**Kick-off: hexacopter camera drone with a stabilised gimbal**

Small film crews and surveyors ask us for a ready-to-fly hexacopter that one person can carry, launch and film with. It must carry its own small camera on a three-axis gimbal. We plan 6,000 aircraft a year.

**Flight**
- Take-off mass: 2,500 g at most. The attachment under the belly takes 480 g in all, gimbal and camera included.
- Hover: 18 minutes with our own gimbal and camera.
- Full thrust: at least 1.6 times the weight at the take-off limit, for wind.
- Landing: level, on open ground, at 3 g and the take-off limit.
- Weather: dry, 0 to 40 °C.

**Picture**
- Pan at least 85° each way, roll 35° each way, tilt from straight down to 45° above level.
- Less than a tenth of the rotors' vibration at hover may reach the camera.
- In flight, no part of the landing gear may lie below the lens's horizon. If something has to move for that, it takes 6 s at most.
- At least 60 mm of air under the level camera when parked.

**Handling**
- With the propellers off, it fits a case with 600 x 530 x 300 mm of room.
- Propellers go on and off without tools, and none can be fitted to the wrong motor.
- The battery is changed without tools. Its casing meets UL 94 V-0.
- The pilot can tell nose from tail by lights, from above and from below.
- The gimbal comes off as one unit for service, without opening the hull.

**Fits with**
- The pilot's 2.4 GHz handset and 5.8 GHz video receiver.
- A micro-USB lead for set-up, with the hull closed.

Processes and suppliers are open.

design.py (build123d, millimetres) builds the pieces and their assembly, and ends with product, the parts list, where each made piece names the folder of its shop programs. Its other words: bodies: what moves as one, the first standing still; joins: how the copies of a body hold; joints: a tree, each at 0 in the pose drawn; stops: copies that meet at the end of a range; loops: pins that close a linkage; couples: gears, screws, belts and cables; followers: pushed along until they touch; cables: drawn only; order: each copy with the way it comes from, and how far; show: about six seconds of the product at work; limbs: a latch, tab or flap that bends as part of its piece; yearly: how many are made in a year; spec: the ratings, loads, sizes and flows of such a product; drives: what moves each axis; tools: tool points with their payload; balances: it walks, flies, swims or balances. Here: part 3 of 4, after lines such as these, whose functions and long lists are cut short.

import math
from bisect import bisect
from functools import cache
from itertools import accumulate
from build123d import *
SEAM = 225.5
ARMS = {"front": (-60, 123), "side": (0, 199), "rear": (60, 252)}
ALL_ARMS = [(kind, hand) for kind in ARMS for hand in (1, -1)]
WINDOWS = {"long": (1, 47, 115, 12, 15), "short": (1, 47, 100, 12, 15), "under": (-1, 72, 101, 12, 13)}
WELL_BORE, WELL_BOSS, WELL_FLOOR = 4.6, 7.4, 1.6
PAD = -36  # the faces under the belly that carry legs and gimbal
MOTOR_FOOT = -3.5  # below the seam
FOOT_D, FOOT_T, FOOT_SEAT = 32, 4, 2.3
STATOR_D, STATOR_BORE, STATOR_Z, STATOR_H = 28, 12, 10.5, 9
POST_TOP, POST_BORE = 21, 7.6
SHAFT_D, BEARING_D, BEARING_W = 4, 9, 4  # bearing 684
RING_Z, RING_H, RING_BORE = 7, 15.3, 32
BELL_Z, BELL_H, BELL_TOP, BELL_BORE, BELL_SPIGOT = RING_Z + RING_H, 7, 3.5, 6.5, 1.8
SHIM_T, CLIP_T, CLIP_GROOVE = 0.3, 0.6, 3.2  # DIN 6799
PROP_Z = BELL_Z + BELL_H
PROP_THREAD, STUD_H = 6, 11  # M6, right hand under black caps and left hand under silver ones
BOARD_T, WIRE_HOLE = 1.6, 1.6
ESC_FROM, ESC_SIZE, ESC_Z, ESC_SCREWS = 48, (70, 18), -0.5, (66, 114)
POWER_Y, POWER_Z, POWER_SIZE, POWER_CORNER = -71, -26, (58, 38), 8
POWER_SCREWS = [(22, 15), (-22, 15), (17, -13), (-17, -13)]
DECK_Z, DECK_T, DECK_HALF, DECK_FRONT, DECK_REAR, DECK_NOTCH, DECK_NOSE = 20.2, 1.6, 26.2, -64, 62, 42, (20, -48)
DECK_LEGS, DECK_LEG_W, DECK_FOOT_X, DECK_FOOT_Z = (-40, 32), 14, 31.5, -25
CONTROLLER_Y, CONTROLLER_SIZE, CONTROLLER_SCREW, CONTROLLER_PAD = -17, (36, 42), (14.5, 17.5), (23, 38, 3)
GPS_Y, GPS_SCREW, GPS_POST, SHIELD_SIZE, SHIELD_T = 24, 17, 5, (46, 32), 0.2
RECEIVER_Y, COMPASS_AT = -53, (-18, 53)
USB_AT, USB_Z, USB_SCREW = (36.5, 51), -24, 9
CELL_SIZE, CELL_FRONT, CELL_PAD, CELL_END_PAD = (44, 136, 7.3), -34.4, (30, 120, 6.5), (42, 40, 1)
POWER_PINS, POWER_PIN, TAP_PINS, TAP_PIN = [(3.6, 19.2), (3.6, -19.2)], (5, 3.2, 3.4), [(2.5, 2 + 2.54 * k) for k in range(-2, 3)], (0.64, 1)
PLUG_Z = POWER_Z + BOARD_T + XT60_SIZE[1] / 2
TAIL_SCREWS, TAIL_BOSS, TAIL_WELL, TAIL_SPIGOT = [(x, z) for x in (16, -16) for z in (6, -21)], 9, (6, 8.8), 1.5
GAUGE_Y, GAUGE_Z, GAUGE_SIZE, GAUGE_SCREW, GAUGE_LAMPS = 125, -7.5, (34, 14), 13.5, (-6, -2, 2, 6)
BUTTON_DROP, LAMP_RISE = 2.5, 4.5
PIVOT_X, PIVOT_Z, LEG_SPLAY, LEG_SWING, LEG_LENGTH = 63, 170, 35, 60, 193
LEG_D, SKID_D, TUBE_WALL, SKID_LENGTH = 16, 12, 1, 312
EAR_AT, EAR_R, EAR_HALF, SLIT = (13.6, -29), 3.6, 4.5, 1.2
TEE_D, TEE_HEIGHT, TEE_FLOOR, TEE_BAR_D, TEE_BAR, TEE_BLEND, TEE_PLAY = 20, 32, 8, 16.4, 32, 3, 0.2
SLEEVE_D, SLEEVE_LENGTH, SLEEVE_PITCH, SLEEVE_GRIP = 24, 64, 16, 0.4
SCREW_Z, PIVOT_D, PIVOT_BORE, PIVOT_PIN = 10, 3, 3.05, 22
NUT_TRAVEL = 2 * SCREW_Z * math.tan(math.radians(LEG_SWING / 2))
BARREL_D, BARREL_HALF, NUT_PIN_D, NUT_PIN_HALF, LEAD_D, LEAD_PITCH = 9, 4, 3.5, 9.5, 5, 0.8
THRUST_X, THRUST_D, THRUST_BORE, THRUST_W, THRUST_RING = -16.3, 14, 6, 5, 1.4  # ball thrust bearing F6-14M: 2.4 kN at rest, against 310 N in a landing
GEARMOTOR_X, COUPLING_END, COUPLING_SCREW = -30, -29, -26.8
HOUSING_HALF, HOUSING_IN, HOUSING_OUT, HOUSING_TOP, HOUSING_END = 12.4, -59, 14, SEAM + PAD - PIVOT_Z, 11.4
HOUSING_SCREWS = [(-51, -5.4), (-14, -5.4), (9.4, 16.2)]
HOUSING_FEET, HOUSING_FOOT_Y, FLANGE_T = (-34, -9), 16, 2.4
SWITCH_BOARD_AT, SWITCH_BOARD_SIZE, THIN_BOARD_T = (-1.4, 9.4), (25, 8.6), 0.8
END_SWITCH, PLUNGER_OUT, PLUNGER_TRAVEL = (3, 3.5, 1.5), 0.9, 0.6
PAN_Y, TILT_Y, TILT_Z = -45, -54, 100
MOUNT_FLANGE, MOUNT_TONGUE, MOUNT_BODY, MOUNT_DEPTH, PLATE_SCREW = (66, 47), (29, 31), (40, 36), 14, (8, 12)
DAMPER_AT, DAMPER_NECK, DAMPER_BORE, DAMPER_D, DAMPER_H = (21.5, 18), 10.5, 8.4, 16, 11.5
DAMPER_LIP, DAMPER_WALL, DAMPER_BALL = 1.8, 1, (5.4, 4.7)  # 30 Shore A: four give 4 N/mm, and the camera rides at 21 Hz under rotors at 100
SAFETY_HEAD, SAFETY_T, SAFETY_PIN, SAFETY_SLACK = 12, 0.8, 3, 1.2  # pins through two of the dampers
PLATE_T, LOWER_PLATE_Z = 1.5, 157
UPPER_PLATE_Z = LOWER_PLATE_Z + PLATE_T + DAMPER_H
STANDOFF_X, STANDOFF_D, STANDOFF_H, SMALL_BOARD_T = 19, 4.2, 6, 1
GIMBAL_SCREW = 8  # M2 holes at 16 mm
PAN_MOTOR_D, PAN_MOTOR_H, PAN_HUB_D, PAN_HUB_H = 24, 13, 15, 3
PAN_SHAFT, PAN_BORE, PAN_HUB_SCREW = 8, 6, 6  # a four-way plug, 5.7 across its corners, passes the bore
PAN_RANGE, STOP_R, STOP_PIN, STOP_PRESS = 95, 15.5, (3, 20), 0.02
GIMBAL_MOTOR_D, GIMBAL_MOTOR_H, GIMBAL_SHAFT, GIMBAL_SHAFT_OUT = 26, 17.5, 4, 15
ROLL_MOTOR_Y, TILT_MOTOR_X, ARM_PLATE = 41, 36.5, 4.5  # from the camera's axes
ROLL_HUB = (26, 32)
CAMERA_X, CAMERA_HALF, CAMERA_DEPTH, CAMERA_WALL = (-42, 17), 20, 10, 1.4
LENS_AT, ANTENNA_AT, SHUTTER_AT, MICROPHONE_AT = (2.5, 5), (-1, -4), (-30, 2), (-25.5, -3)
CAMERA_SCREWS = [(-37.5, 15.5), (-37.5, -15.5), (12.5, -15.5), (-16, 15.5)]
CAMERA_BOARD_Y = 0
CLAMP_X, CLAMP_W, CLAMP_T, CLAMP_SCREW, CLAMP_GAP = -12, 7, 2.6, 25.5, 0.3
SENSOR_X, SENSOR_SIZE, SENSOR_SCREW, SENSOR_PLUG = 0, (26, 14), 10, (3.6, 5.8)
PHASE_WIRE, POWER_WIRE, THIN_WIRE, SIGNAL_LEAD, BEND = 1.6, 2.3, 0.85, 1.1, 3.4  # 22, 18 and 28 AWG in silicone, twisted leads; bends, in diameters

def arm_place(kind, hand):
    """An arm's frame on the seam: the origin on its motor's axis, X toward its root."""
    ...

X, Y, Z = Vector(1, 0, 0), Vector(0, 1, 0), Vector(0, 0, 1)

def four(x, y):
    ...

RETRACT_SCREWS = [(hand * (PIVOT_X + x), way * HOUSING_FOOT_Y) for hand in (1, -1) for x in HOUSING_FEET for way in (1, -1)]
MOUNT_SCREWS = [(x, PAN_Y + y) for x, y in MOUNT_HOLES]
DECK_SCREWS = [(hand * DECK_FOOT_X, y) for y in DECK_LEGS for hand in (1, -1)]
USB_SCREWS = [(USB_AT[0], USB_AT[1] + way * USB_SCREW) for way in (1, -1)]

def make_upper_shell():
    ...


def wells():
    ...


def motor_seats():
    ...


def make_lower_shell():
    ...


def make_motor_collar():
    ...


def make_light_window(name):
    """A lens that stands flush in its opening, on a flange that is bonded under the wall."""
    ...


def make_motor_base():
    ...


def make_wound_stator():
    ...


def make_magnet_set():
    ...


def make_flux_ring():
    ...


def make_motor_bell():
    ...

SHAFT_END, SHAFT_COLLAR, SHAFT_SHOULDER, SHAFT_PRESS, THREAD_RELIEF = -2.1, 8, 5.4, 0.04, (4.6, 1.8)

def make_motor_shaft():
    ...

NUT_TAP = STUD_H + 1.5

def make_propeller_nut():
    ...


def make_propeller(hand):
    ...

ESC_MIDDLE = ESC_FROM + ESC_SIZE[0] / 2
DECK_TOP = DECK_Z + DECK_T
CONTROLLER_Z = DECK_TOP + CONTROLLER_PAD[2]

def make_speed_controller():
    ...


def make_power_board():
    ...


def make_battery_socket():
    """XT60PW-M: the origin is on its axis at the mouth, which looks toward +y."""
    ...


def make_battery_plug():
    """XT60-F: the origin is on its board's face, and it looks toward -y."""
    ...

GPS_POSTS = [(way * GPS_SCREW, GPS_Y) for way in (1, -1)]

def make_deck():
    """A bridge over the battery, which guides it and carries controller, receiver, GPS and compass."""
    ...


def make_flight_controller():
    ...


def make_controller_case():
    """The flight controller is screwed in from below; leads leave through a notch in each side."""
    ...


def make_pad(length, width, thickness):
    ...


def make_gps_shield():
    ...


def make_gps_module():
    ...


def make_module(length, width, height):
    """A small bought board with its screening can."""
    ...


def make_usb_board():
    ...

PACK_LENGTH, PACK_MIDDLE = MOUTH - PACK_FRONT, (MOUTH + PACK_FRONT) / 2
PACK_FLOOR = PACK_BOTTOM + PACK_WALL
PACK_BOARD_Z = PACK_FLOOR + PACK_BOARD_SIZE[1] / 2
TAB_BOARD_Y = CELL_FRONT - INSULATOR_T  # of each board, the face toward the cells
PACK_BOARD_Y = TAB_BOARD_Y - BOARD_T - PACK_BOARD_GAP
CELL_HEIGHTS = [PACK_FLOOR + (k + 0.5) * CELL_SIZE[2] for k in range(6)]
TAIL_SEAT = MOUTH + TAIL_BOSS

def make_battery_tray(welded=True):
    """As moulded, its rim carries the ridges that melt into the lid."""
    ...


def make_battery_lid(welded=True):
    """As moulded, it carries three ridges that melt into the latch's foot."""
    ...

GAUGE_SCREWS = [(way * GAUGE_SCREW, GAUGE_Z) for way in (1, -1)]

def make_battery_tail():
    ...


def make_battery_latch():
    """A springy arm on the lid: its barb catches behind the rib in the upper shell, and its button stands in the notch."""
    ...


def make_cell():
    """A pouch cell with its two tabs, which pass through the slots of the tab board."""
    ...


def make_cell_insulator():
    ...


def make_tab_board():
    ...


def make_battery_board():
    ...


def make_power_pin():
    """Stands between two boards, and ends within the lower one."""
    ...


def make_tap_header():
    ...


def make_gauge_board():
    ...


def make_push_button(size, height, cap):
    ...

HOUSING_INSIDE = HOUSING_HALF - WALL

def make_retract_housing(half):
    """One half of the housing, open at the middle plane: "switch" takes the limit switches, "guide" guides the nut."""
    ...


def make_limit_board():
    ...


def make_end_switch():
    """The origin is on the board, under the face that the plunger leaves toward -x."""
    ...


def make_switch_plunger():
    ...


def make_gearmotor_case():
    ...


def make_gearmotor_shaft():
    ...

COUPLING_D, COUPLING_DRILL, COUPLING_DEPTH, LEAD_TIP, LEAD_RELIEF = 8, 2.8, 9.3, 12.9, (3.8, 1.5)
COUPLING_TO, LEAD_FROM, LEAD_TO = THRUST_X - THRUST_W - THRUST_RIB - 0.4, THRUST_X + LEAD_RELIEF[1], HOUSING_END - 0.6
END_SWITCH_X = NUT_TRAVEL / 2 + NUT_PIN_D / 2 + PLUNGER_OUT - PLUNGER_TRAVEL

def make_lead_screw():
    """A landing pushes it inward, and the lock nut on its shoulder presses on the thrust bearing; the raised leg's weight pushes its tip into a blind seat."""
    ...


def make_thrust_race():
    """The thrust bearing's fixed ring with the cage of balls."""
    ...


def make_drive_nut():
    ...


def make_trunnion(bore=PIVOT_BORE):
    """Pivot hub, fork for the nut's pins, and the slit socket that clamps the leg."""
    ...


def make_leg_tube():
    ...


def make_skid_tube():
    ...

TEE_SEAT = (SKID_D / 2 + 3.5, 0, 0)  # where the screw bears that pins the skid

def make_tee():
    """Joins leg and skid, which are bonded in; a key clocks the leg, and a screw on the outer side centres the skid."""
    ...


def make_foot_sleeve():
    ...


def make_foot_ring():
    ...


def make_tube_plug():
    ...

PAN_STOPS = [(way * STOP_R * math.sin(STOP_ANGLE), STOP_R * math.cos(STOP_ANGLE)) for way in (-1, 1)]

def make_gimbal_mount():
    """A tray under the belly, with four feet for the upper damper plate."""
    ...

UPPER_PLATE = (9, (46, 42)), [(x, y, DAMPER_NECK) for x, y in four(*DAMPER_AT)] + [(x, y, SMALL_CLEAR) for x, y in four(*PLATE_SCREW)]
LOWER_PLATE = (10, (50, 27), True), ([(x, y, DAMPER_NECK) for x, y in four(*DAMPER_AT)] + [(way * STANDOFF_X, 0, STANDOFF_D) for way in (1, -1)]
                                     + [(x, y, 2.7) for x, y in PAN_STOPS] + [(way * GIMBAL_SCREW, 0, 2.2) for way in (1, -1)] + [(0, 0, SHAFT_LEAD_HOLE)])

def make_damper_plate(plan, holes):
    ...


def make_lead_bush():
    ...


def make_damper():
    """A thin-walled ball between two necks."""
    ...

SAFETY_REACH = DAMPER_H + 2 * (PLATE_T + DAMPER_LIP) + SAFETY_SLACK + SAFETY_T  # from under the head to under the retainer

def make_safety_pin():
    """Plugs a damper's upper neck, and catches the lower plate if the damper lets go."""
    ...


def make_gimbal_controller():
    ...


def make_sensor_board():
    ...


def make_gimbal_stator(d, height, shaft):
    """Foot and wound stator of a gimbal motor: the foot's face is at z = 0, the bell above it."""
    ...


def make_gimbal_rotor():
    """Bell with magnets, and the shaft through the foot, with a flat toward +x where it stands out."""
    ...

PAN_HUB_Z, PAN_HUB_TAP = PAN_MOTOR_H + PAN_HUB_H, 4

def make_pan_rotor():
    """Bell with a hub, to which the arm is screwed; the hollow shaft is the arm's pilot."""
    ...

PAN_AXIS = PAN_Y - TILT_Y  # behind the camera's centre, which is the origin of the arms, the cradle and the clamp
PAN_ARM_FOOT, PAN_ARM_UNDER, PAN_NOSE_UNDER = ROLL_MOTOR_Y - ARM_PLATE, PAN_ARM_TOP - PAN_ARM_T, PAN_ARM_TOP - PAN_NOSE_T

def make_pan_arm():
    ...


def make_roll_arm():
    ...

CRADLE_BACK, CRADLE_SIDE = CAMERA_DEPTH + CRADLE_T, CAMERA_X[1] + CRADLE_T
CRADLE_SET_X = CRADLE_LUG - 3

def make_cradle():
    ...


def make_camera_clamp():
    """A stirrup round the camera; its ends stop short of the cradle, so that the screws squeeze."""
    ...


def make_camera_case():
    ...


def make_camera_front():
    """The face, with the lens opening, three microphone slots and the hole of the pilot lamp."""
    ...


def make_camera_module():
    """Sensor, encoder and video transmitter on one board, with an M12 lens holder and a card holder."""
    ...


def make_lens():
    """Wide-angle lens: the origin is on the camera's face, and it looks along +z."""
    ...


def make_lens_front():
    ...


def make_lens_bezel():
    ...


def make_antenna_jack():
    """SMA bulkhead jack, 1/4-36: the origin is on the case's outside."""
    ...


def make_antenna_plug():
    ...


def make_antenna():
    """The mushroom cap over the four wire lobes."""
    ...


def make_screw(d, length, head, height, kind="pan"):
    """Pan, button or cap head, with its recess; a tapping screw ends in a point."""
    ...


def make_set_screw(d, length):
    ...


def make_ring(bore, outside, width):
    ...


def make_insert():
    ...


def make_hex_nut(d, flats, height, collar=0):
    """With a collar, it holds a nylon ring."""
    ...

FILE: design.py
def make_clip():
    with BuildPart() as part:
        with BuildSketch():
            Circle(3.5)
            Circle(CLIP_GROOVE / 2, mode=Mode.SUBTRACT)
            with Locations((2.5, 0)):
                Rectangle(5, 2.7, mode=Mode.SUBTRACT)
        extrude(amount=CLIP_T)
    return part.part


def make_pin(d, length):
    with BuildPart() as part:
        Cylinder(d / 2, length, align=(Align.CENTER, Align.CENTER, Align.MIN))
        chamfer(part.edges().filter_by(GeomType.CIRCLE), 0.3)
    return part.part


# ---------------------------------------------------------------- places

def facing(point, way):
    """The place of a screw whose head bears at the point and looks that way."""
    return Plane(point, z_dir=way).location


BODY = Pos(0, 0, SEAM)
ARM_PLACES = [BODY * arm_place(*arm) for arm in ALL_ARMS]
MOTOR_PLACES = [place * Pos(0, 0, MOTOR_FOOT) for place in ARM_PLACES]
ANTICLOCKWISE = [(kind == "side") == (hand > 0) for kind, hand in ALL_ARMS]  # neighbours turn opposite ways
PROP_PLACES = [Pos(place.position + Z * PROP_Z) * Rot(0, 0, hand * ARMS[kind][0] + 90) for place, (kind, hand) in zip(MOTOR_PLACES, ALL_ARMS)]
RETRACTS = [Pos(hand * PIVOT_X, 0, PIVOT_Z) * Rot(0, 0, 90 - 90 * hand) for hand in (1, -1)]
LEGS = [place * Rot(0, -LEG_SPLAY, 0) for place in RETRACTS]
LEADS = [place * Pos(0, 0, SCREW_Z) * Rot(0, 90, 0) for place in RETRACTS]
END_SWITCHES = [place * Pos(way * END_SWITCH_X, THIN_BOARD_T - HOUSING_INSIDE, SCREW_Z) * Rot(-90, 0, 90 - 90 * way) for place in RETRACTS for way in (1, -1)]
TEES = [place * Pos(0, 0, -LEG_LENGTH) for place in LEGS]
SKID_ENDS = [place * Rot(way * 90, 0, 0) * Pos(0, 0, SKID_LENGTH / 2) for place in TEES for way in (1, -1)]
PAN, CAMERA = Pos(0, PAN_Y, 0), Pos(0, TILT_Y, TILT_Z)
SAFETY_PINS = [PAN * Pos(x, y, UPPER_PLATE_Z + PLATE_T + DAMPER_LIP) for x, y in four(*DAMPER_AT)[::2]]
PAN_MOTOR = PAN * Pos(0, 0, LOWER_PLATE_Z) * Rot(180, 0, 0)
ROLL_MOTOR = CAMERA * Pos(0, ROLL_MOTOR_Y, 0) * Rot(-90, 0, -90)
TILT_MOTOR = CAMERA * Pos(TILT_MOTOR_X, 0, 0) * Rot(0, 90, 90)
LENS = CAMERA * Pos(LENS_AT[0], -CAMERA_DEPTH, LENS_AT[1]) * Rot(90, 0, 0)
ANTENNA = CAMERA * Pos(CAMERA_X[0], *ANTENNA_AT) * Rot(0, -90, 0)
CONTROLLER = BODY * Pos(0, CONTROLLER_Y, CONTROLLER_Z)
GIMBAL_BOARD_Z = LOWER_PLATE_Z + STANDOFF_H
WASHER_T = 0.3
SENSOR_BOARD = CAMERA * Pos(SENSOR_X, CRADLE_BACK + WASHER_T, 0) * Rot(-90, 0, 180)
INSULATOR, TAB_BOARD, BATTERY_BOARD = (BODY * Pos(0, y, PACK_BOARD_Z) * Rot(90, 0, 0) for y in (CELL_FRONT, TAB_BOARD_Y, PACK_BOARD_Y))
GAUGE_BOARD = BODY * Pos(0, GAUGE_Y - BOARD_T, GAUGE_Z) * Rot(-90, 0, 180)
CELL_TOP = PACK_FLOOR + 6 * CELL_SIZE[2]

if __name__ == "__main__":
    small_screw, large_screw = make_screw(2.2, 6.5, 4.2, 1.83, "tapping"), make_screw(2.9, 9.5, 5.5, 2.41, "tapping")
    collar, long_window, short_window, under_window = make_motor_collar(), *(make_light_window(name) for name in WINDOWS)
    base, stator, magnets, flux_ring, bell, shaft = make_motor_base(), make_wound_stator(), make_magnet_set(), make_flux_ring(), make_motor_bell(), make_motor_shaft()
    inner_ring, outer_ring, shim, clip = make_ring(SHAFT_D, 5.6, BEARING_W), make_ring(5.66, BEARING_D, BEARING_W), make_ring(SHAFT_D, SHAFT_SHOULDER, SHIM_T), make_clip()
    nut, anticlockwise, clockwise, m3x6 = make_propeller_nut(), make_propeller(1), make_propeller(-1), make_screw(3, 6, 5.7, 1.65, "button")

    speed_controller, cell, power_pin, insert = make_speed_controller(), make_cell(), make_power_pin(), make_insert()
    switch_half, guide_half, limit_board = make_retract_housing("switch"), make_retract_housing("guide"), make_limit_board()
    gearmotor, gearmotor_shaft, lead_screw, drive_nut, trunnion = make_gearmotor_case(), make_gearmotor_shaft(), make_lead_screw(), make_drive_nut(), make_trunnion()
    thrust_race, thrust_ring, pivot_pin = make_thrust_race(), make_ring(THRUST_BORE, THRUST_D - 0.2, THRUST_RING), make_pin(PIVOT_D, PIVOT_PIN)
    end_switch, plunger = make_end_switch(), make_switch_plunger()
    coupling_screw, lock_nut, housing_screw = make_set_screw(2, 3), make_hex_nut(LEAD_D, 8, 4.7), make_screw(2.2, 19, 4.2, 1.83, "tapping")
    ear_screw, ear_nut = make_screw(2.5, 12, 4.5, 2.5, "cap"), make_hex_nut(2.5, 5, 2, 0.75)
    leg_tube, skid_tube, tee, sleeve, foot_ring, plug = make_leg_tube(), make_skid_tube(), make_tee(), make_foot_sleeve(), make_foot_ring(), make_tube_plug()
    damper, standoff, set_screw, washer = make_damper(), make_ring(2.5, STANDOFF_D, STANDOFF_H), make_set_screw(3, 4), make_ring(2.2, 5, WASHER_T)
    safety_pin, retainer = make_safety_pin(), make_ring(SAFETY_PIN - 0.04, SAFETY_HEAD, SAFETY_T)
    gimbal_stator, gimbal_rotor = make_gimbal_stator(GIMBAL_MOTOR_D, GIMBAL_MOTOR_H, GIMBAL_SHAFT), make_gimbal_rotor()
    m2x4, m2x5, m2x6, m2x8 = (make_screw(2, length, 4, 1.6) for length in (4, 5, 6, 8))
    m25x5, m25x8, camera_screw = make_screw(2.5, 5, 5, 2.1), make_screw(2.5, 8, 5, 2.1), make_screw(2.2, 8, 4.2, 1.83, "tapping")
    by_hand = lambda places, way: [place for place, turn in zip(places, ANTICLOCKWISE) if turn == way]
    bearing_seats = [place * Pos(0, 0, z) for place in MOTOR_PLACES for z in (0, POST_TOP - BEARING_W)]

    assembly = Compound(children=[
        BODY * make_lower_shell(),  # Lower shell-1
        BODY * make_upper_shell(),  # Upper shell-1
        *[place * collar for place in ARM_PLACES],  # Motor collar
        *[place * short_window for place in ARM_PLACES[:2]],  # Short window
        *[place * long_window for place in ARM_PLACES[2:]],  # Long window
        *[place * under_window for place in ARM_PLACES],  # Lower window
        *[BODY * facing(p - Z * WELL_FLOOR, -Z) * small_screw for p in wells()],  # Shell screw
        *[place * base for place in MOTOR_PLACES],  # Motor base
        *[place * Pos(0, 0, STATOR_Z) * stator for place in MOTOR_PLACES],  # Wound stator
        *[place * outer_ring for place in bearing_seats],  # Motor bearing outer ring
        *[place * inner_ring for place in bearing_seats],  # Motor bearing inner ring
        *[place * shaft for place in by_hand(MOTOR_PLACES, True)],  # Right-hand motor shaft
        *[place * shaft for place in by_hand(MOTOR_PLACES, False)],  # Left-hand motor shaft
        *[place * Pos(0, 0, BELL_Z) * bell for place in MOTOR_PLACES],  # Motor bell
        *[place * Pos(0, 0, RING_Z) * flux_ring for place in MOTOR_PLACES],  # Flux ring
        *[place * Pos(0, 0, STATOR_Z - 0.5) * magnets for place in MOTOR_PLACES],  # Magnet set
        *[place * Pos(0, 0, -SHIM_T) * shim for place in MOTOR_PLACES],  # Shim washer
        *[place * Pos(0, 0, -SHIM_T - CLIP_T) * clip for place in MOTOR_PLACES],  # Shaft clip
        *[BODY * facing(p - Z * FOOT_SEAT, -Z) * m3x6 for p in motor_seats()],  # Motor screw
        *[place * anticlockwise for place in by_hand(PROP_PLACES, True)],  # Anticlockwise propeller
        *[place * clockwise for place in by_hand(PROP_PLACES, False)],  # Clockwise propeller
        *[place * nut for place in by_hand(PROP_PLACES, True)],  # Right-hand propeller nut
        *[place * nut for place in by_hand(PROP_PLACES, False)],  # Left-hand propeller nut
        *[place * Pos(ESC_MIDDLE, 0, ESC_Z) * speed_controller for place in ARM_PLACES[:4]],  # Green speed controller
        *[place * Pos(ESC_MIDDLE, 0, ESC_Z) * speed_controller for place in ARM_PLACES[4:]],  # Red speed controller
        *[place * Pos(s, 0, ESC_Z + BOARD_T) * small_screw for place in ARM_PLACES for s in ESC_SCREWS],  # Speed controller screw
        BODY * Pos(0, POWER_Y, POWER_Z) * make_power_board(),  # Power board-1
        BODY * Pos(0, POWER_Y + POWER_SIZE[1] / 2, PLUG_Z) * make_battery_socket(),  # Battery socket-1
        *[BODY * Pos(x, POWER_Y + y, POWER_Z + BOARD_T) * small_screw for x, y in POWER_SCREWS],  # Power board screw
        BODY * Pos(*USB_AT, USB_Z) * make_usb_board(),  # USB board-1
        *[BODY * Pos(x, y, USB_Z + BOARD_T) * small_screw for x, y in USB_SCREWS],  # USB board screw
        BODY * make_deck(),  # Deck-1
        *[BODY * Pos(x, y, DECK_FOOT_Z + DECK_T) * small_screw for x, y in DECK_SCREWS],  # Deck screw
        BODY * Pos(0, CONTROLLER_Y, DECK_TOP) * make_pad(*CONTROLLER_PAD),  # Controller pad-1
        CONTROLLER * make_flight_controller(),  # Flight controller-1
        CONTROLLER * make_controller_case(),  # Controller case-1
        *[CONTROLLER * facing((x, y, 0), -Z) * small_screw for x, y in four(*CONTROLLER_SCREW)],  # Controller screw
        BODY * Pos(0, RECEIVER_Y, DECK_TOP) * make_module(30, 19, 6),  # Receiver-1
        BODY * Pos(0, GPS_Y, DECK_TOP) * make_gps_shield(),  # GPS shield-1
        BODY * Pos(0, GPS_Y, DECK_TOP + GPS_POST) * make_gps_module(),  # GPS module-1
        *[BODY * Pos(x, y, DECK_TOP + GPS_POST + BOARD_T) * small_screw for x, y in GPS_POSTS],  # GPS screw
        BODY * Pos(*COMPASS_AT, DECK_TOP) * make_module(13, 14, 2.4),  # Compass-1
        BODY * make_battery_tray(),  # Battery tray-1
        BODY * make_battery_lid(),  # Battery lid-1
        BODY * make_battery_tail(),  # Battery tail-1
        BODY * make_battery_latch(),  # Battery latch-1
        *[BODY * facing((x, TAIL_SEAT + WELL_FLOOR, z), Y) * large_screw for x, z in TAIL_SCREWS],  # Tail screw
        *[BODY * Pos(0, CELL_FRONT, z) * cell for z in CELL_HEIGHTS],  # Cell
        BODY * Pos(0, CELL_FRONT + CELL_SIZE[1] / 2, CELL_TOP) * make_pad(*CELL_PAD),  # Cell pad-1
        BODY * Pos(0, CELL_FRONT + CELL_SIZE[1], PACK_BOARD_Z) * Rot(-90, 0, 0) * make_pad(*CELL_END_PAD),  # Cell end pad-1
        INSULATOR * make_cell_insulator(),  # Cell insulator-1
        TAB_BOARD * make_tab_board(),  # Tab board-1
        *[TAB_BOARD * Pos(x, y, BOARD_T) * power_pin for x, y in POWER_PINS],  # Power pin
        TAB_BOARD * Pos(0, 0, BOARD_T) * make_tap_header(),  # Tap header-1
        BATTERY_BOARD * make_battery_board(),  # Battery board-1
        BODY * Pos(0, PACK_BOARD_Y - BOARD_T, PLUG_Z) * make_battery_plug(),  # Battery plug-1
        GAUGE_BOARD * make_gauge_board(),  # Gauge board-1
        BODY * Pos(0, GAUGE_Y, GAUGE_Z - BUTTON_DROP) * Rot(-90, 0, 0) * make_push_button(6, 13, 5.8),  # Power button-1
        *[BODY * facing((x, GAUGE_Y - BOARD_T, z), -Y) * small_screw for x, z in GAUGE_SCREWS],  # Gauge board screw
        *[place * switch_half for place in RETRACTS],  # Retract housing switch half
        *[place * guide_half for place in RETRACTS],  # Retract housing guide half
        *[place * facing((x, -HOUSING_HALF, z), -Y) * housing_screw for place in RETRACTS for x, z in HOUSING_SCREWS],  # Housing screw
        *[BODY * facing((x, y, PAD - FLANGE_T), -Z) * large_screw for x, y in RETRACT_SCREWS],  # Retract screw
        *[place * Pos(SWITCH_BOARD_AT[0], -HOUSING_INSIDE, SWITCH_BOARD_AT[1]) * Rot(-90, 0, 0) * limit_board for place in RETRACTS],  # Limit switch board
        *[place * end_switch for place in END_SWITCHES],  # End switch
        *[place * Pos(pressed * PLUNGER_TRAVEL, 0, 0) * plunger for place, pressed in zip(END_SWITCHES, (1, 0, 1, 0))],  # End switch plunger
        *[place * Pos(0, 0, GEARMOTOR_X) * Rot(0, 0, 90) * gearmotor for place in LEADS],  # Gearmotor
        *[place * Pos(0, 0, GEARMOTOR_X) * gearmotor_shaft for place in LEADS],  # Gearmotor shaft
        *[place * lead_screw for place in LEADS],  # Lead screw
        *[place * facing((0, COUPLING_D / 2, COUPLING_SCREW), Y) * coupling_screw for place in LEADS],  # Coupling set screw
        *[place * Pos(0, 0, THRUST_X - THRUST_W) * thrust_race for place in LEADS],  # Thrust bearing fixed ring
        *[place * Pos(0, 0, THRUST_X - THRUST_RING) * thrust_ring for place in LEADS],  # Thrust bearing turning ring
        *[place * Pos(0, 0, THRUST_X) * lock_nut for place in LEADS],  # Bearing lock nut
        *[place * Pos(NUT_TRAVEL / 2, 0, SCREW_Z) * Rot(90, 0, 0) * drive_nut for place in RETRACTS],  # Drive nut
        *[place * Pos(0, PIVOT_PIN / 2, 0) * Rot(90, 0, 0) * pivot_pin for place in RETRACTS],  # Pivot pin
        *[place * trunnion for place in LEGS],  # Trunnion
        *[place * facing((EAR_AT[0], -hand * EAR_HALF, EAR_AT[1]), -Y * hand) * ear_screw for place, hand in zip(LEGS, (1, -1))],  # Leg clamp screw
        *[place * Pos(EAR_AT[0], hand * EAR_HALF, EAR_AT[1]) * Rot(-90 * hand, 0, 30) * ear_nut for place, hand in zip(LEGS, (1, -1))],  # Leg clamp nut
        *[place * Pos(0, 0, TEE_FLOOR) * leg_tube for place in TEES],  # Leg tube
        *[place * tee for place in TEES],  # Tee
        *[place * facing(TEE_SEAT, X) * small_screw for place in TEES],  # Tee screw
        *[place * Rot(90, 0, 0) * Pos(0, 0, -SKID_LENGTH / 2) * skid_tube for place in TEES],  # Skid tube
        *[place * Pos(0, 0, -SLEEVE_LENGTH / 2) * sleeve for place in SKID_ENDS],  # Foot sleeve
        *[place * end * foot_ring for place in SKID_ENDS for end in (Pos(0, 0, -SLEEVE_LENGTH) * Rot(180, 0, 0), Pos())],  # Foot ring
        *[place * plug for place in SKID_ENDS],  # Skid plug
        PAN * Pos(0, 0, SEAM + PAD) * make_gimbal_mount(),  # Gimbal mount-1
        *[BODY * facing((x, y, PAD), -Z) * insert for x, y in MOUNT_SCREWS],  # Mount insert
        *[BODY * facing((x, y, PAD - FLANGE_T), -Z) * m3x6 for x, y in MOUNT_SCREWS],  # Mount screw
        PAN * Pos(0, 0, UPPER_PLATE_Z) * make_damper_plate(*UPPER_PLATE),  # Upper damper plate-1
        *[PAN * facing((x, y, UPPER_PLATE_Z), -Z) * small_screw for x, y in four(*PLATE_SCREW)],  # Plate screw
        *[PAN * Pos(x, y, UPPER_PLATE_Z - DAMPER_H / 2) * damper for x, y in four(*DAMPER_AT)],  # Damper
        *[place * safety_pin for place in SAFETY_PINS],  # Safety pin
        *[place * Pos(0, 0, -SAFETY_REACH) * retainer for place in SAFETY_PINS],  # Safety pin retainer
        PAN * Pos(0, 0, LOWER_PLATE_Z) * make_damper_plate(*LOWER_PLATE),  # Lower damper plate-1
        PAN * Pos(0, 0, LOWER_PLATE_Z) * make_lead_bush(),  # Lead bush-1
        *[PAN * Pos(way * STANDOFF_X, 0, LOWER_PLATE_Z) * standoff for way in (1, -1)],  # Standoff
        *[PAN * facing((x, y, LOWER_PLATE_Z), -Z) * standoff for x, y in PAN_STOPS],  # Pan stop
        *[PAN * Pos(x, y, LOWER_PLATE_Z + PLATE_T) * m25x5 for x, y in PAN_STOPS],  # Pan stop screw
        PAN * Pos(0, 0, GIMBAL_BOARD_Z) * make_gimbal_controller(),  # Gimbal controller-1
        *[PAN * Pos(way * STANDOFF_X, 0, GIMBAL_BOARD_Z + SMALL_BOARD_T) * m25x5 for way in (1, -1)],  # Gimbal controller screw
        PAN_MOTOR * make_gimbal_stator(PAN_MOTOR_D, PAN_MOTOR_H, PAN_SHAFT),  # Pan motor stator-1
        PAN_MOTOR * make_pan_rotor(),  # Pan motor rotor-1
        *[PAN * Pos(way * GIMBAL_SCREW, 0, LOWER_PLATE_Z + PLATE_T) * m2x5 for way in (1, -1)],  # Pan motor screw
        CAMERA * make_pan_arm(),  # Pan arm-1
        *[CAMERA * facing((0, PAN_AXIS + way * PAN_HUB_SCREW, PAN_NOSE_UNDER), -Z) * m2x6 for way in (1, -1)],  # Pan arm screw
        CAMERA * Pos(0, PAN_AXIS + STOP_R, PAN_ARM_UNDER) * make_pin(*STOP_PIN),  # Pan stop pin-1
        CAMERA * make_roll_arm(),  # Roll arm-1
        CAMERA * make_cradle(),  # Cradle-1
        *[place * gimbal_stator for place in (ROLL_MOTOR, TILT_MOTOR)],  # Gimbal motor stator
        *[place * gimbal_rotor for place in (ROLL_MOTOR, TILT_MOTOR * Rot(0, 0, 90))],  # Gimbal motor rotor
        *[place * facing((way * GIMBAL_SCREW, 0, -ARM_PLATE), -Z) * m2x8 for place in (ROLL_MOTOR, TILT_MOTOR) for way in (1, -1)],  # Gimbal motor screw
        CAMERA * Pos(0, sum(ROLL_HUB) / 2, GIMBAL_SHAFT / 2 + 3.5) * set_screw,  # Gimbal set screw-1
        CAMERA * Pos(CRADLE_SET_X, 0, GIMBAL_SHAFT / 2 + 3.5) * set_screw,  # Gimbal set screw-2
        *[CAMERA * facing((SENSOR_X + way * SENSOR_SCREW, CRADLE_BACK, 0), Y) * washer for way in (1, -1)],  # Sensor washer
        SENSOR_BOARD * make_sensor_board(),  # Gimbal sensor board-1
        *[CAMERA * facing((SENSOR_X + way * SENSOR_SCREW, CRADLE_BACK + WASHER_T + BOARD_T, 0), Y) * m2x4 for way in (1, -1)],  # Sensor screw
        CAMERA * Pos(CLAMP_X, 0, 0) * make_camera_clamp(),  # Camera clamp-1
        *[CAMERA * facing((CLAMP_X, CRADLE_BACK, way * CLAMP_SCREW), Y) * m25x8 for way in (1, -1)],  # Camera clamp screw
        CAMERA * make_camera_case(),  # Camera case-1
        CAMERA * make_camera_front(),  # Camera front-1
        CAMERA * make_camera_module(),  # Camera module-1
        *[CAMERA * facing((x, CAMERA_BOARD_Y + SMALL_BOARD_T + WELL_FLOOR, z), Y) * camera_screw for x, z in CAMERA_SCREWS],  # Camera screw
        CAMERA * Pos(*SHUTTER_AT, CAMERA_HALF - 8) * make_push_button(4.5, 8, 6.4),  # Shutter button-1
        LENS * make_lens(),  # Lens-1
        LENS * make_lens_front(),  # Lens glass-1
        LENS * make_lens_bezel(),  # Lens bezel-1
        ANTENNA * make_antenna_jack(),  # Antenna jack-1
        ANTENNA * make_antenna_plug(),  # Antenna plug-1
        ANTENNA * make_antenna(),  # Antenna-1
    ])


# ---------------------------------------------------------------- the product

def xyz(v):
    return [round(c, 3) for c in (v.position if isinstance(v, Location) else Vector(v))]


def spot(place, *point):
    return (place * Pos(*point)).position


def way_of(place, *way):
    return xyz(spot(place, *way) - place.position)


def copies(name, *numbers):
    return [f"{name}-{k}" for k in numbers]


def batch(name, count, k=0):
    """The k-th set of count copies."""
    return copies(name, *range(k * count + 1, (k + 1) * count + 1))


def put(what, way=None, travel=30, **more):
    step = {"put": [what] if isinstance(what, str) else what, **more}
    return step if way is None else {**step, "from": xyz(way), "travel": travel}


def made(folder, material, finish, **more):
    return {"folder": folder, "material": material, "finish": finish, **more}


def bought(name, finish, material, grams, **more):
    return {"bought": name, "finish": finish, "material": material, "grams": grams, **more}


def thread(male, d, pitch, start, end):
    return {"male": male, "d": d, "pitch": pitch, "from": list(start), "to": list(end)}


def run(place, *corners, body="frame"):
    """The corners of a lead's way on one body."""
    return body, [spot(place, *corner) for corner in corners]


def cable(d, colour, *runs):
    """A lead along its runs, with corners rounded to BEND diameters; between two runs it hangs free."""
    through = []
    for body, corners in runs:
        ways = [(b - a).normalized() for a, b in zip(corners, corners[1:])]
        points = [(corners[0], ways[0])]
        for corner, before, after in zip(corners[1:], ways, ways[1:]):
            half = math.radians(before.get_angle(after)) / 2
            crown = corner + (after - before).normalized() * (BEND * d * (1 / math.cos(half) - 1))
            reach, middle = BEND * d * math.tan(half), (crown, (before + after).normalized())
            points += [(corner - before * reach, before), *[middle] * (half > 0.5), (corner + after * reach, after)] if half > 0.01 else [middle]
        through += [[body, xyz(point), xyz(way)] for point, way in points + [(corners[-1], ways[-1])]]
    return {"d": d, "finish": f"{colour} rubber", "through": through}


WHITE, BLACK, ANODISED = "#f4f4f2 plastic", "#17171a plastic", "#1d1f24 anodised"
SIDES = ("left", "right")  # the aircraft's left is +x
ROTORS = [f"{kind} {SIDES[hand < 0]} rotor" for kind, hand in ALL_ARMS]
HANDED = [("Right-hand", "Anticlockwise", ANTICLOCKWISE[:k + 1].count(True)) if turn else ("Left-hand", "Clockwise", ANTICLOCKWISE[:k + 1].count(False))
          for k, turn in enumerate(ANTICLOCKWISE)]
SHAFTS, PROP_NUTS = ([f"{hand} {name}-{n}" for hand, _, n in HANDED] for name in ("motor shaft", "propeller nut"))
PROPS = [f"{turn} propeller-{n}" for _, turn, n in HANDED]
SPEED_CONTROLLERS = batch("Green speed controller", 4) + batch("Red speed controller", 2)
TOP_WINDOWS = batch("Short window", 2) + batch("Long window", 4)
STUD = [thread(True, PROP_THREAD, 1, (0, 0, PROP_Z + 1.6), (0, 0, PROP_Z + STUD_H))]
NUT_THREAD = [thread(False, PROP_THREAD, 1, (0, 0, 0), (0, 0, NUT_TAP))]
FOOT_THREADS = [thread(False, 2, 0.4, (way * GIMBAL_SCREW, 0, 0), (way * GIMBAL_SCREW, 0, 3.6)) for way in (1, -1)]
GIMBAL_MOTOR, PAN_UNIT = "brushless gimbal motor 2206, 100 turns, 12 V, 4 mm shaft", "brushless gimbal motor 2005, 100 turns, 12 V, 6 mm bore, with absolute magnetic encoder"
THRUST_BEARING = "ball thrust bearing F6-14M, 6 x 14 x 5"
GEARMOTOR = "N20 gear motor 6 V 100:1, 220 rpm, 0.09 N m and 0.7 A at stall"
MOTOR_KIT = "frameless brushless motor 2809, 12 slots and 14 poles, 420 rpm/V, 22.2 V 15 A"
END_SWITCH_UNIT = "limit switch 3.5 x 3 x 1.5, side plunger, normally closed, 1 A"
LENS_UNIT, ANTENNA_UNIT = "wide-angle camera lens M12 x 0.5", "5.8 GHz mushroom antenna with SMA plug"

PIECES = {
    "Lower shell": made("lower_shell", "PC-ABS", WHITE),
    "Upper shell": made("upper_shell", "PC-ABS", WHITE),
    "Motor collar": made("motor_collar", "PC-ABS", WHITE),
    "Short window": made("short_window", "PC", "clear"),
    "Long window": made("long_window", "PC", "clear"),
    "Lower window": made("lower_window", "PC", "clear"),
    "Motor base": made("motor_base", "aluminium 6061-T6", ANODISED),
    "Wound stator": bought(MOTOR_KIT, "copper", "steel", 31),
    "Magnet set": bought(MOTOR_KIT, "nickel", "steel", 10),
    "Right-hand motor shaft": made("motor_shaft_right", "stainless steel 420", "stainless steel", threads=STUD),
    "Left-hand motor shaft": made("motor_shaft_left", "stainless steel 420", "stainless steel", threads=STUD),
    "Motor bell": made("motor_bell", "aluminium 6061-T6", "aluminium"),
    "Flux ring": made("flux_ring", "mild steel S235", "#141416 paint"),
    "Shim washer": bought("shim washer 4 x 5.4 x 0.3", "brass", "brass", 0.03),
    "Anticlockwise propeller": made("propeller_anticlockwise", "PA6-GF30", WHITE),
    "Clockwise propeller": made("propeller_clockwise", "PA6-GF30", WHITE),
    "Right-hand propeller nut": made("propeller_nut_right", "aluminium 6061-T6", "#111113 anodised", threads=NUT_THREAD),
    "Left-hand propeller nut": made("propeller_nut_left", "aluminium 6061-T6", "aluminium", threads=NUT_THREAD),
    "Green speed controller": made("speed_controller_green", "FR4", "#2fa85a plastic"),
    "Red speed controller": made("speed_controller_red", "FR4", "#d0342c plastic"),
    "Power board": made("power_board", "FR4", "green plastic"),
    "Battery socket": bought("connector XT60PW-M, 60 A", "yellow plastic", "PA6", 4),
    "USB board": bought("micro-USB breakout board, upright socket", "green plastic", "FR4", 1.5),
    "Deck": made("deck", "ABS", "dark grey plastic"),
    "Controller pad": made("controller_pad", "foam", "dark grey foam"),
    "Flight controller": made("flight_controller", "FR4", "green plastic"),
    "Controller case": made("controller_case", "ABS", BLACK),
    "Receiver": bought("2.4 GHz 12-channel receiver module with two aerials, 5 V", "green plastic", "FR4", 7),
    "GPS shield": made("gps_shield", "copper", "copper"),
    "GPS module": bought("GPS module with 25 mm patch antenna, 5 V", "#cdbfa3 plastic", "FR4", 16),
    "Compass": bought("three-axis compass module HMC5883L, 5 V", "blue plastic", "FR4", 1),
    "Battery tray": made("battery_tray", "PC-ABS V0", WHITE, set=True),
    "Battery lid": made("battery_lid", "PC-ABS V0", WHITE, set=True),
    "Battery tail": made("battery_tail", "PC-ABS V0", WHITE),
    "Battery latch": made("battery_latch", "PC-ABS V0", WHITE),
    "Cell": bought("lithium polymer pouch cell 3.7 V 5400 mAh 15C, 136 x 44 x 7.3", "aluminium", "aluminium", 102),
    "Cell pad": made("cell_pad", "foam", "dark grey foam"),
    "Cell end pad": made("cell_end_pad", "foam", "dark grey foam"),
    "Cell insulator": made("cell_insulator", "PC V0", BLACK),
    "Tab board": made("tab_board", "FR4", "green plastic"),
    "Power pin": bought("brass board-to-board solder pin, 5 mm stand-off, 60 A", "brass", "brass", 1.1),
    "Tap header": bought("board-to-board pin header 1 x 5, pitch 2.54, 5 mm stand-off", BLACK, "PA6", 0.3),
    "Battery board": made("battery_board", "FR4", "green plastic"),
    "Battery plug": bought("connector XT60-F, 60 A", "yellow plastic", "PA6", 4),
    "Gauge board": made("gauge_board", "FR4", "green plastic"),
    "Power button": bought("tactile switch 6 x 6 x 13 with cap", "grey plastic", "PA6", 0.6),
    "Retract housing switch half": made("retract_switch_half", "PA6-GF30", WHITE),
    "Retract housing guide half": made("retract_guide_half", "PA6-GF30", WHITE),
    "Limit switch board": made("limit_switch_board", "FR4", "green plastic"),
    "End switch": bought(END_SWITCH_UNIT, BLACK, "PA6", 0.03),
    "End switch plunger": bought(END_SWITCH_UNIT, "white plastic", "acetal (POM)", 0.01),
    "Gearmotor": bought(GEARMOTOR, "steel", "steel", 9),
    "Gearmotor shaft": bought(GEARMOTOR, "steel", "steel", 0.7),
    "Lead screw": made("lead_screw", "stainless steel 420", "stainless steel", threads=[thread(True, LEAD_D, LEAD_PITCH, (0, 0, LEAD_FROM), (0, 0, LEAD_TO))]),
    "Thrust bearing fixed ring": bought(THRUST_BEARING, "steel", "steel", 2.3),
    "Thrust bearing turning ring": bought(THRUST_BEARING, "steel", "steel", 1.2),
    "Pivot pin": bought("hardened dowel pin 3 x 22, ISO 8734", "steel", "steel", 1.2),
    "Drive nut": made("drive_nut", "brass C360", "brass", threads=[thread(False, LEAD_D, LEAD_PITCH, (-BARREL_D / 2, 0, 0), (BARREL_D / 2, 0, 0))]),
    "Trunnion": made("trunnion", "PA6-GF30", "#dcdcda plastic"),
    "Leg tube": bought("carbon fibre tube 16 x 14, cut to 166 and slotted 2 x 3.5 across both ends", "#1b1b1d plastic", "carbon fibre", 12.2),
    "Skid tube": bought("carbon fibre tube 12 x 10, cut to 312 and drilled 2.4 in the middle", "#121316 plastic", "carbon fibre", 16.7),
    "Tee": made("tee", "PA6-GF30", "#dcdcda plastic"),
    "Foot sleeve": made("foot_sleeve", "foam", "black foam"),
    "Foot ring": made("foot_ring", "ABS", "#cf1f26 plastic"),
    "Skid plug": bought("tube end plug for 12 x 1 tube", BLACK, "LDPE", 0.4),
    "Gimbal mount": made("gimbal_mount", "PA6-GF30", BLACK),
    "Upper damper plate": made("upper_damper_plate", "aluminium 5052-H32", ANODISED),
    "Lower damper plate": made("lower_damper_plate", "aluminium 5052-H32", ANODISED),
    "Damper": made("damper", "silicone", "black rubber"),
    "Safety pin": bought("nylon anti-drop pin for a damper with an 8.4 mm bore", BLACK, "PA6", 0.4),
    "Safety pin retainer": bought("nylon push-on retainer for a 3 mm pin", BLACK, "PA6", 0.1),
    "Lead bush": bought("nylon snap bush for a 9 mm hole", BLACK, "PA6", 0.1),
    "Gimbal controller": made("gimbal_controller", "FR4", BLACK),
    "Pan motor stator": bought(PAN_UNIT, "#3f3f41 paint", "aluminium", 17, threads=FOOT_THREADS),
    "Pan motor rotor": bought(PAN_UNIT, "#3f3f41 paint", "steel", 14,
                              threads=[thread(False, 2, 0.4, (0, way * PAN_HUB_SCREW, PAN_HUB_Z), (0, way * PAN_HUB_SCREW, PAN_HUB_Z - PAN_HUB_TAP)) for way in (1, -1)]),
    "Gimbal motor stator": bought(GIMBAL_MOTOR, "#5b5853 paint", "aluminium", 20, threads=FOOT_THREADS),
    "Gimbal motor rotor": bought(GIMBAL_MOTOR, "#5b5853 paint", "steel", 14),

    "Pan arm": made("pan_arm", "aluminium 6061-T6", ANODISED),
    "Roll arm": made("roll_arm", "aluminium 6061-T6", ANODISED),
    "Cradle": made("cradle", "aluminium 6061-T6", ANODISED),
    "Camera clamp": made("camera_clamp", "aluminium 6061-T6", "aluminium"),
    "Gimbal sensor board": made("gimbal_sensor_board", "FR4", BLACK),
    "Camera case": made("camera_case", "ABS", BLACK),
    "Camera front": made("camera_front", "ABS", WHITE),
    "Camera module": bought("1080p camera board with 5.8 GHz video transmitter, 12 V 3 W", "green plastic", "FR4", 24,
                            threads=[thread(False, 12, 0.5, (LENS_AT[0], CAMERA_BOARD_Y - 8, LENS_AT[1]), (LENS_AT[0], CAMERA_BOARD_Y - 1, LENS_AT[1]))]),
    "Shutter button": bought("tactile switch 4.5 x 4.5 x 8 with cap", "#2b3540 plastic", "PA6", 0.5),
    "Lens": bought(LENS_UNIT, BLACK, "aluminium", 13, threads=[thread(True, 12, 0.5, (0, 0, 0), (0, 0, -7))]),
    "Lens glass": bought(LENS_UNIT, "#3a3038 plastic", "glass", 2),
    "Lens bezel": bought(LENS_UNIT, "aluminium", "aluminium", 0.8),
    "Antenna jack": bought("SMA edge jack 1/4-36", "brass", "brass", 2.5, threads=[thread(True, 6.35, 0.706, (0, 0, 0), (0, 0, 5))]),
    "Antenna plug": bought(ANTENNA_UNIT, "brass", "brass", 2, threads=[thread(False, 6.35, 0.706, (0, 0, 0.6), (0, 0, 5))]),
    "Antenna": bought(ANTENNA_UNIT, WHITE, "ABS", 7),
    **{name: {"bought": size} for size, names in {
        "TAPPING 2.2x6.5": ("Shell screw", "Speed controller screw", "Power board screw", "USB board screw", "Deck screw", "Controller screw", "GPS screw", "Gauge board screw",
                            "Tee screw", "Plate screw"),
        "TAPPING 2.2x8": ("Camera screw",), "TAPPING 2.2x19": ("Housing screw",), "TAPPING 2.9x9.5": ("Tail screw", "Retract screw"),
        "BEARING 684": ("Motor bearing outer ring", "Motor bearing inner ring"), "INSERT M3x4": ("Mount insert",), "ISO2338 3x20": ("Pan stop pin",),
        "DIN6799 3.2": ("Shaft clip",), "ISO7380 M3x6": ("Motor screw", "Mount screw"), "ISO4026 M2x3": ("Coupling set screw",), "ISO4026 M3x4": ("Gimbal set screw",),
        "ISO4032 M5": ("Bearing lock nut",), "ISO10511 M2.5": ("Leg clamp nut",), "STANDOFF M2.5x6": ("Standoff", "Pan stop"), "NYLON M2": ("Sensor washer",),
        "ISO7045 M2x4": ("Sensor screw",), "ISO7045 M2x5": ("Pan motor screw",), "ISO7045 M2x6": ("Pan arm screw",), "ISO7045 M2x8": ("Gimbal motor screw",),
        "ISO7045 M2.5x5": ("Gimbal controller screw", "Pan stop screw"), "ISO7045 M2.5x8": ("Camera clamp screw",)}.items() for name in names},
    "Leg clamp screw": {"bought": "ISO4762 M2.5x12", "finish": "blackened steel"},
}

# Every machine screw, set screw and bearing lock nut goes in with thread lock, which is not listed
BODIES = {"frame": ["Lower shell-1"]}
JOINS = [[window, "Upper shell-1", "glue"] for window in TOP_WINDOWS] + [[window, "Lower shell-1", "glue"] for window in batch("Lower window", 6)]
JOINS += [[insert, "Lower shell-1", "press"] for insert in batch("Mount insert", 4)]  # pressed in hot
JOINTS, DRIVES, LOOPS, COUPLES, FOLLOWERS = [], [], [], [], []
ORDER = [put("Lower shell-1"), put(batch("Mount insert", 4), -Z, 8), put(batch("Lower window", 6), Z, 25)]

# Rotors
for k, (name, place) in enumerate(zip(ROTORS, MOTOR_PLACES)):
    n, inner, outer = k + 1, batch("Motor bearing inner ring", 2, k), batch("Motor bearing outer ring", 2, k)
    BODIES[name] = [SHAFTS[k], PROP_NUTS[k], PROPS[k], *inner, *(f"{piece}-{n}" for piece in ("Motor bell", "Flux ring", "Magnet set", "Shim washer", "Shaft clip"))]
    # The bearings are a light press in the base and a push fit on the shaft; they and the flux ring also get retaining compound
    JOINS += [[ring, f"Motor base-{n}", "press"] for ring in outer] + [[ring, SHAFTS[k], "press"] for ring in inner]
    JOINS += [[f"Wound stator-{n}", f"Motor base-{n}", "glue"], [f"Magnet set-{n}", f"Flux ring-{n}", "glue"], [f"Flux ring-{n}", f"Motor bell-{n}", "press"],
              [f"Motor bell-{n}", SHAFTS[k], "press"], [f"Shaft clip-{n}", SHAFTS[k], "snap"], [PROPS[k], PROP_NUTS[k], "overmould"]]
    JOINTS.append({"name": name, "type": "hinge", "on": "frame", "moves": name, "at": xyz(place), "axis": [0, 0, 1]})
    DRIVES.append({"joint": name, "by": [f"Wound stator-{n}", f"Magnet set-{n}"], "rated": 0.15, "peak": 0.3, "speed": 54000})  # 0.023 N m/A; 9,000 rpm on a full battery
    # The shaft is pressed through the upper bearing while a tube anvil, up the post's open bore, backs its inner ring.
    # The lower bearing follows under a flat punch on both rings, with the base held by its foot and the stud's end on an anvil
    ORDER += [{"group": f"{name} bell", "steps": [put(SHAFTS[k]), put(f"Motor bell-{n}", Z, 25), put(f"Flux ring-{n}", -Z, 35), put(f"Magnet set-{n}", -Z, 30)]},
              {"group": f"{name} motor", "steps": [put(f"Motor base-{n}"), put([outer[1], inner[1]], Z, 10), put(f"Wound stator-{n}", Z, 20), put(f"@{name} bell", Z, 30),
                                                   put([outer[0], inner[0]], -Z, 10), put(f"Shim washer-{n}", -Z, 5), put(f"Shaft clip-{n}", way_of(place, -1, 0, 0), 20)]},
              put(f"@{name} motor", Z, 20)]
ORDER += [put(batch("Motor screw", 24), -Z, 15), put(SPEED_CONTROLLERS, Z, 20), put(batch("Speed controller screw", 12), Z, 15)]

# Boards in the hull; the legs' leads are plugged in and hung out of the belly before it is closed. What is glued here is held by double-sided tape
JOINS += [["Battery socket-1", "Power board-1", "solder"], ["Controller pad-1", "Deck-1", "glue"], ["Flight controller-1", "Controller pad-1", "glue"],
          ["Receiver-1", "Deck-1", "glue"], ["Compass-1", "Deck-1", "glue"], ["GPS shield-1", "Deck-1", "glue"]]
ORDER += [{"group": "power board", "steps": [put("Power board-1"), put("Battery socket-1", Z, 10)]}, put("@power board", Z, 40), put(batch("Power board screw", 4), Z, 40),
          put("USB board-1", Z, 40), put(batch("USB board screw", 2), Z, 40), put("Deck-1", Z, 50), put(batch("Deck screw", 4), Z, 60),
          {"group": "flight controller", "steps": [put("Controller case-1"), put("Flight controller-1", -Z, 10), put(batch("Controller screw", 4), -Z, 12)]},
          put(["Controller pad-1", "Receiver-1", "Compass-1", "GPS shield-1"], Z, 15), put("@flight controller", Z, 15), put("GPS module-1", Z, 15), put(batch("GPS screw", 2), Z, 15),
          {"group": "upper shell", "steps": [put("Upper shell-1"), put(TOP_WINDOWS, -Z, 20)]}, put("@upper shell", Z, 50), put(batch("Motor collar", 6), Z, 45),
          put(batch("Shell screw", 28), -Z, 45)]

# Legs
for k, (side, unit, leg) in enumerate(zip(SIDES, RETRACTS, LEGS)):
    n, out, back, down = k + 1, way_of(unit, 1, 0, 0), way_of(unit, 0, 1, 0), way_of(leg, 0, 0, -1)
    inward, ahead = xyz(-Vector(out)), xyz(-Vector(back))
    rings, sleeves, plugs = batch("Foot ring", 4, k), batch("Foot sleeve", 2, k), batch("Skid plug", 2, k)
    one = lambda *pieces: [f"{piece}-{n}" for piece in pieces]
    BODIES[f"{side} leg"] = one("Trunnion", "Leg clamp screw", "Leg clamp nut", "Leg tube", "Tee", "Tee screw", "Skid tube") + rings + sleeves + plugs
    BODIES[f"{side} lead screw"] = one("Lead screw", "Gearmotor shaft", "Coupling set screw", "Thrust bearing turning ring", "Bearing lock nut")
    BODIES[f"{side} nut"] = one("Drive nut")
    JOINS += [[*one("Trunnion", "Leg tube"), "clamp"], [*one("Limit switch board", "Retract housing switch half"), "glue"]]
    JOINS += [[ring, f"Skid tube-{n}", "glue"] for ring in rings] + [[tube, f"Tee-{n}", "glue"] for tube in one("Leg tube", "Skid tube")]
    JOINS += [[piece, f"Skid tube-{n}", "press"] for piece in sleeves + plugs]  # the plugs grip by ribs that are not drawn
    switches, plungers = batch("End switch", 2, k), batch("End switch plunger", 2, k)
    pin = spot(unit, NUT_TRAVEL / 2, 0, SCREW_Z)
    JOINTS += [{"name": f"{side} leg", "type": "hinge", "on": "frame", "moves": f"{side} leg", "at": xyz(unit), "axis": ahead, "range": [0, LEG_SWING], "lifted": True},
               {"name": f"{side} nut", "type": "slide", "on": "frame", "moves": f"{side} nut", "at": xyz(pin), "axis": inward, "range": [0, round(NUT_TRAVEL, 2)], "lifted": True},
               {"name": f"{side} lead screw", "type": "hinge", "on": "frame", "moves": f"{side} lead screw", "at": xyz(LEADS[k]), "axis": out}]
    LOOPS.append({"between": [f"{side} leg", f"{side} nut"], "type": "slot", "at": xyz(pin), "axis": back, "along": xyz((pin - unit.position).normalized())})
    COUPLES.append({"follows": f"{side} lead screw", "drive": f"{side} nut", "ratio": 360 / LEAD_PITCH, "between": one("Lead screw", "Drive nut")})
    # Rated for a stroke of five seconds, on 5 V. There is no brake; the screw locks itself
    DRIVES.append({"joint": f"{side} leg", "by": one("Gearmotor", "Gearmotor shaft"), "rated": 0.5, "peak": 1.3, "speed": 12, "brake": True})
    for end, place, switch, plunger, toward in zip(("down", "up"), END_SWITCHES[2 * k:], switches, plungers, (1, -1)):
        name = f"{side} {end} switch"
        BODIES[name] = [plunger]
        JOINS.append([switch, f"Limit switch board-{n}", "solder"])
        JOINTS.append({"name": name, "type": "slide", "on": "frame", "moves": name, "at": xyz(place), "axis": inward, "range": [0, PLUNGER_TRAVEL]})
        FOLLOWERS.append({"joint": name, "between": [plunger, f"Drive nut-{n}"], "toward": toward})
    feet = []
    for end, way in enumerate((ahead, back)):
        feet += [put(rings[2 * end], way, 75), put(sleeves[end], way, 75), put(rings[2 * end + 1], way, 15), put(plugs[end], way, 15)]
    ORDER += [{"group": f"{side} leg drive", "steps": [put(one("Lead screw")), put(one("Thrust bearing fixed ring", "Thrust bearing turning ring"), out, 40), put(one("Bearing lock nut"), out, 35),
                                                       put(one("Gearmotor", "Gearmotor shaft"), inward, 15), put(one("Coupling set screw"), back, 8), put(one("Drive nut"), out, 15),
                                                       put(one("Trunnion"), (unit.position - pin).normalized(), 15)]},
              {"group": f"{side} switch board", "steps": [put(one("Limit switch board")), *(put(list(pair), back, 5) for pair in zip(switches, plungers))]},
              {"group": f"{side} retract", "steps": [put(one("Retract housing switch half")), put(f"@{side} switch board", back, 15), put(f"@{side} leg drive", back, 25),
                                                     put(one("Pivot pin"), back, 25), put(one("Retract housing guide half"), back, 20), put(batch("Housing screw", 3, k), ahead, 25)]},
              put(f"@{side} retract", -Z, 30), put(batch("Retract screw", 4, k), -Z, 30),
              {"group": f"{side} skid", "steps": [put(one("Tee")), put(one("Skid tube"), ahead, 175), put(one("Leg tube"), -Vector(down), 30),
                                                  put(one("Tee screw"), way_of(leg, 1, 0, 0), 12), *feet]},
              put(f"@{side} skid", down, 25), put(one("Leg clamp screw"), -Y, 20), put(one("Leg clamp nut"), Y, 10)]

# Gimbal and camera: built and tried on the bench, then screwed under the belly and plugged in
BODIES["pan arm"] = ["Pan arm-1", "Pan motor rotor-1", "Pan stop pin-1", *batch("Pan arm screw", 2), "Gimbal motor stator-1", *batch("Gimbal motor screw", 2)]
BODIES["roll arm"] = ["Roll arm-1", "Gimbal motor rotor-1", "Gimbal set screw-1", "Gimbal motor stator-2", *batch("Gimbal motor screw", 2, 1)]
BODIES["camera"] = ["Gimbal motor rotor-2", "Gimbal set screw-2", *batch("Sensor washer", 2), *batch("Sensor screw", 2), *batch("Camera clamp screw", 2), *batch("Camera screw", 4),
                    *(f"{piece}-1" for piece in ("Cradle", "Gimbal sensor board", "Camera clamp", "Camera case", "Camera front", "Camera module", "Shutter button", "Lens",
                                                 "Lens glass", "Lens bezel", "Antenna jack", "Antenna plug", "Antenna"))]
JOINS += [[damper, f"{plate} damper plate-1", "snap"] for damper in batch("Damper", 4) for plate in ("Upper", "Lower")]
JOINS += [[f"Safety pin-{n}", other, "press"] for n in (1, 2) for other in (f"Damper-{2 * n - 1}", f"Safety pin retainer-{n}")]
JOINS += [[standoff, "Lower damper plate-1", "press"] for standoff in batch("Standoff", 2)]  # self-clinching
JOINS += [["Pan stop pin-1", "Pan arm-1", "press"], ["Lead bush-1", "Lower damper plate-1", "press"]]  # the bush snaps in by barbs that are not drawn
JOINS += [["Shutter button-1", "Camera module-1", "solder"], ["Antenna jack-1", "Camera module-1", "solder"]]
JOINS += [["Lens glass-1", "Lens-1", "glue"], ["Lens bezel-1", "Lens-1", "glue"]]  # cemented by the lens's maker
JOINTS += [{"name": "pan", "type": "hinge", "on": "frame", "moves": "pan arm", "at": xyz(PAN_MOTOR), "axis": [0, 0, 1], "range": [-PAN_RANGE, PAN_RANGE]},
           {"name": "roll", "type": "hinge", "on": "pan arm", "moves": "roll arm", "at": xyz(ROLL_MOTOR), "axis": [0, 1, 0], "range": [-45, 45]},
           {"name": "tilt", "type": "hinge", "on": "roll arm", "moves": "camera", "at": xyz(TILT_MOTOR), "axis": [-1, 0, 0], "range": [-135, 90]}]
DRIVES += [{"joint": "pan", "by": ["Pan motor stator-1", "Pan motor rotor-1"], "rated": 0.02, "peak": 0.035, "speed": 150},
           *({"joint": joint, "by": [f"Gimbal motor stator-{n}", f"Gimbal motor rotor-{n}"], "rated": 0.03, "peak": 0.05, "speed": 150} for joint, n in (("roll", 1), ("tilt", 2)))]
ORDER += [{"group": "upper plate", "steps": [put("Upper damper plate-1"), put(batch("Damper", 4), -Z, 15), put(batch("Safety pin", 2), Z, 25)]},
          {"group": "camera", "steps": [put("Camera case-1"), put("Camera module-1", -Y, 20), put("Shutter button-1", Z, 15), put("Antenna jack-1", -X, 15), put("Camera front-1", -Y, 15),
                                        put(batch("Camera screw", 4), Y, 20), put(["Lens-1", "Lens glass-1", "Lens bezel-1"], -Y, 15)]},
          {"group": "cradle", "steps": [put("Cradle-1"), put(batch("Sensor washer", 2), Y, 5), put("Gimbal sensor board-1", Y, 10), put(batch("Sensor screw", 2), Y, 10),
                                        put("@camera", -Y, 30), put("Camera clamp-1", -X, 45), put(batch("Camera clamp screw", 2), Y, 15), put(["Antenna plug-1", "Antenna-1"], -X, 12)]},
          {"group": "roll arm", "steps": [put("Roll arm-1"), put(["Gimbal motor stator-2", "Gimbal motor rotor-2"], X, 20), put(batch("Gimbal motor screw", 2, 1), -X, 12)]},
          {"group": "pan arm", "steps": [put("Pan arm-1"), put("Pan stop pin-1", Z, 10)]},
          {"group": "pan stage", "steps": [put("Lower damper plate-1"), put(batch("Standoff", 2), -Z, 10), put(batch("Pan stop", 2), -Z, 10), put(batch("Pan stop screw", 2), Z, 12), put("Lead bush-1", Z, 8),
                                           put(["Pan motor stator-1", "Pan motor rotor-1"], -Z, 10), put(batch("Pan motor screw", 2), Z, 12), put("@pan arm", -Z, 25),
                                           put(batch("Pan arm screw", 2), -Z, 12), put(["Gimbal motor stator-1", "Gimbal motor rotor-1"], Y, 20), put(batch("Gimbal motor screw", 2), -Y, 14)]},
          {"group": "camera head", "steps": [put("@roll arm"), put("@cradle", -X, 15), put("Gimbal set screw-2", Z, 25)]},
          {"group": "head on its stage", "steps": [put("@pan stage"), put("@camera head", -Y, 20), put("Gimbal set screw-1", Z, 8), put("Gimbal controller-1", Z, 10),
                                                   put(batch("Gimbal controller screw", 2), Z, 12)]},
          {"group": "gimbal", "steps": [put("Gimbal mount-1"), put("@upper plate", -Z, 15), put(batch("Plate screw", 4), -Z, 15), put("@head on its stage", -Z, 15),
                                        put(batch("Safety pin retainer", 2), -Z, 6)]},
          put("@gimbal", -Z, 20), put(batch("Mount screw", 4), path=[[0, 0, -45], [0, -60, 0]])]

# Battery. The stack is soldered on the bench. The latch is welded to the bare lid on an anvil, then the lid to the tray's rim, both by ultrasound.
# Pads and cells are self-adhesive or taped
CELLS, LINKS = batch("Cell", 6), [*batch("Power pin", 2), "Tap header-1"]
BODIES["battery"] = [*CELLS, *LINKS, *batch("Tail screw", 4), *batch("Gauge board screw", 2),
                     *(f"{piece}-1" for piece in ("Battery tray", "Battery lid", "Battery tail", "Battery latch", "Cell pad", "Cell end pad", "Cell insulator", "Tab board",
                                                  "Battery board", "Battery plug", "Gauge board", "Power button"))]
JOINS += [["Battery lid-1", "Battery tray-1", "weld"], ["Battery latch-1", "Battery lid-1", "weld"], ["Battery plug-1", "Battery board-1", "solder"],
          ["Power button-1", "Gauge board-1", "solder"], ["Cell pad-1", "Cell-6", "glue"], ["Cell end pad-1", "Cell-3", "glue"], ["Cell-1", "Battery tray-1", "glue"]]
JOINS += [[upper, lower, "glue"] for lower, upper in zip(CELLS, CELLS[1:])] + [[piece, "Tab board-1", "solder"] for piece in CELLS + LINKS]
JOINS += [[link, "Battery board-1", "solder"] for link in LINKS]
JOINTS.append({"name": "battery", "type": "slide", "on": "frame", "moves": "battery", "at": [0, PACK_MIDDLE, SEAM], "axis": [0, 1, 0], "range": [0, 170], "comes_out": True,
               "after": {"latch": 3.5}, "holds_by": ["Battery latch-1", "Upper shell-1"]})
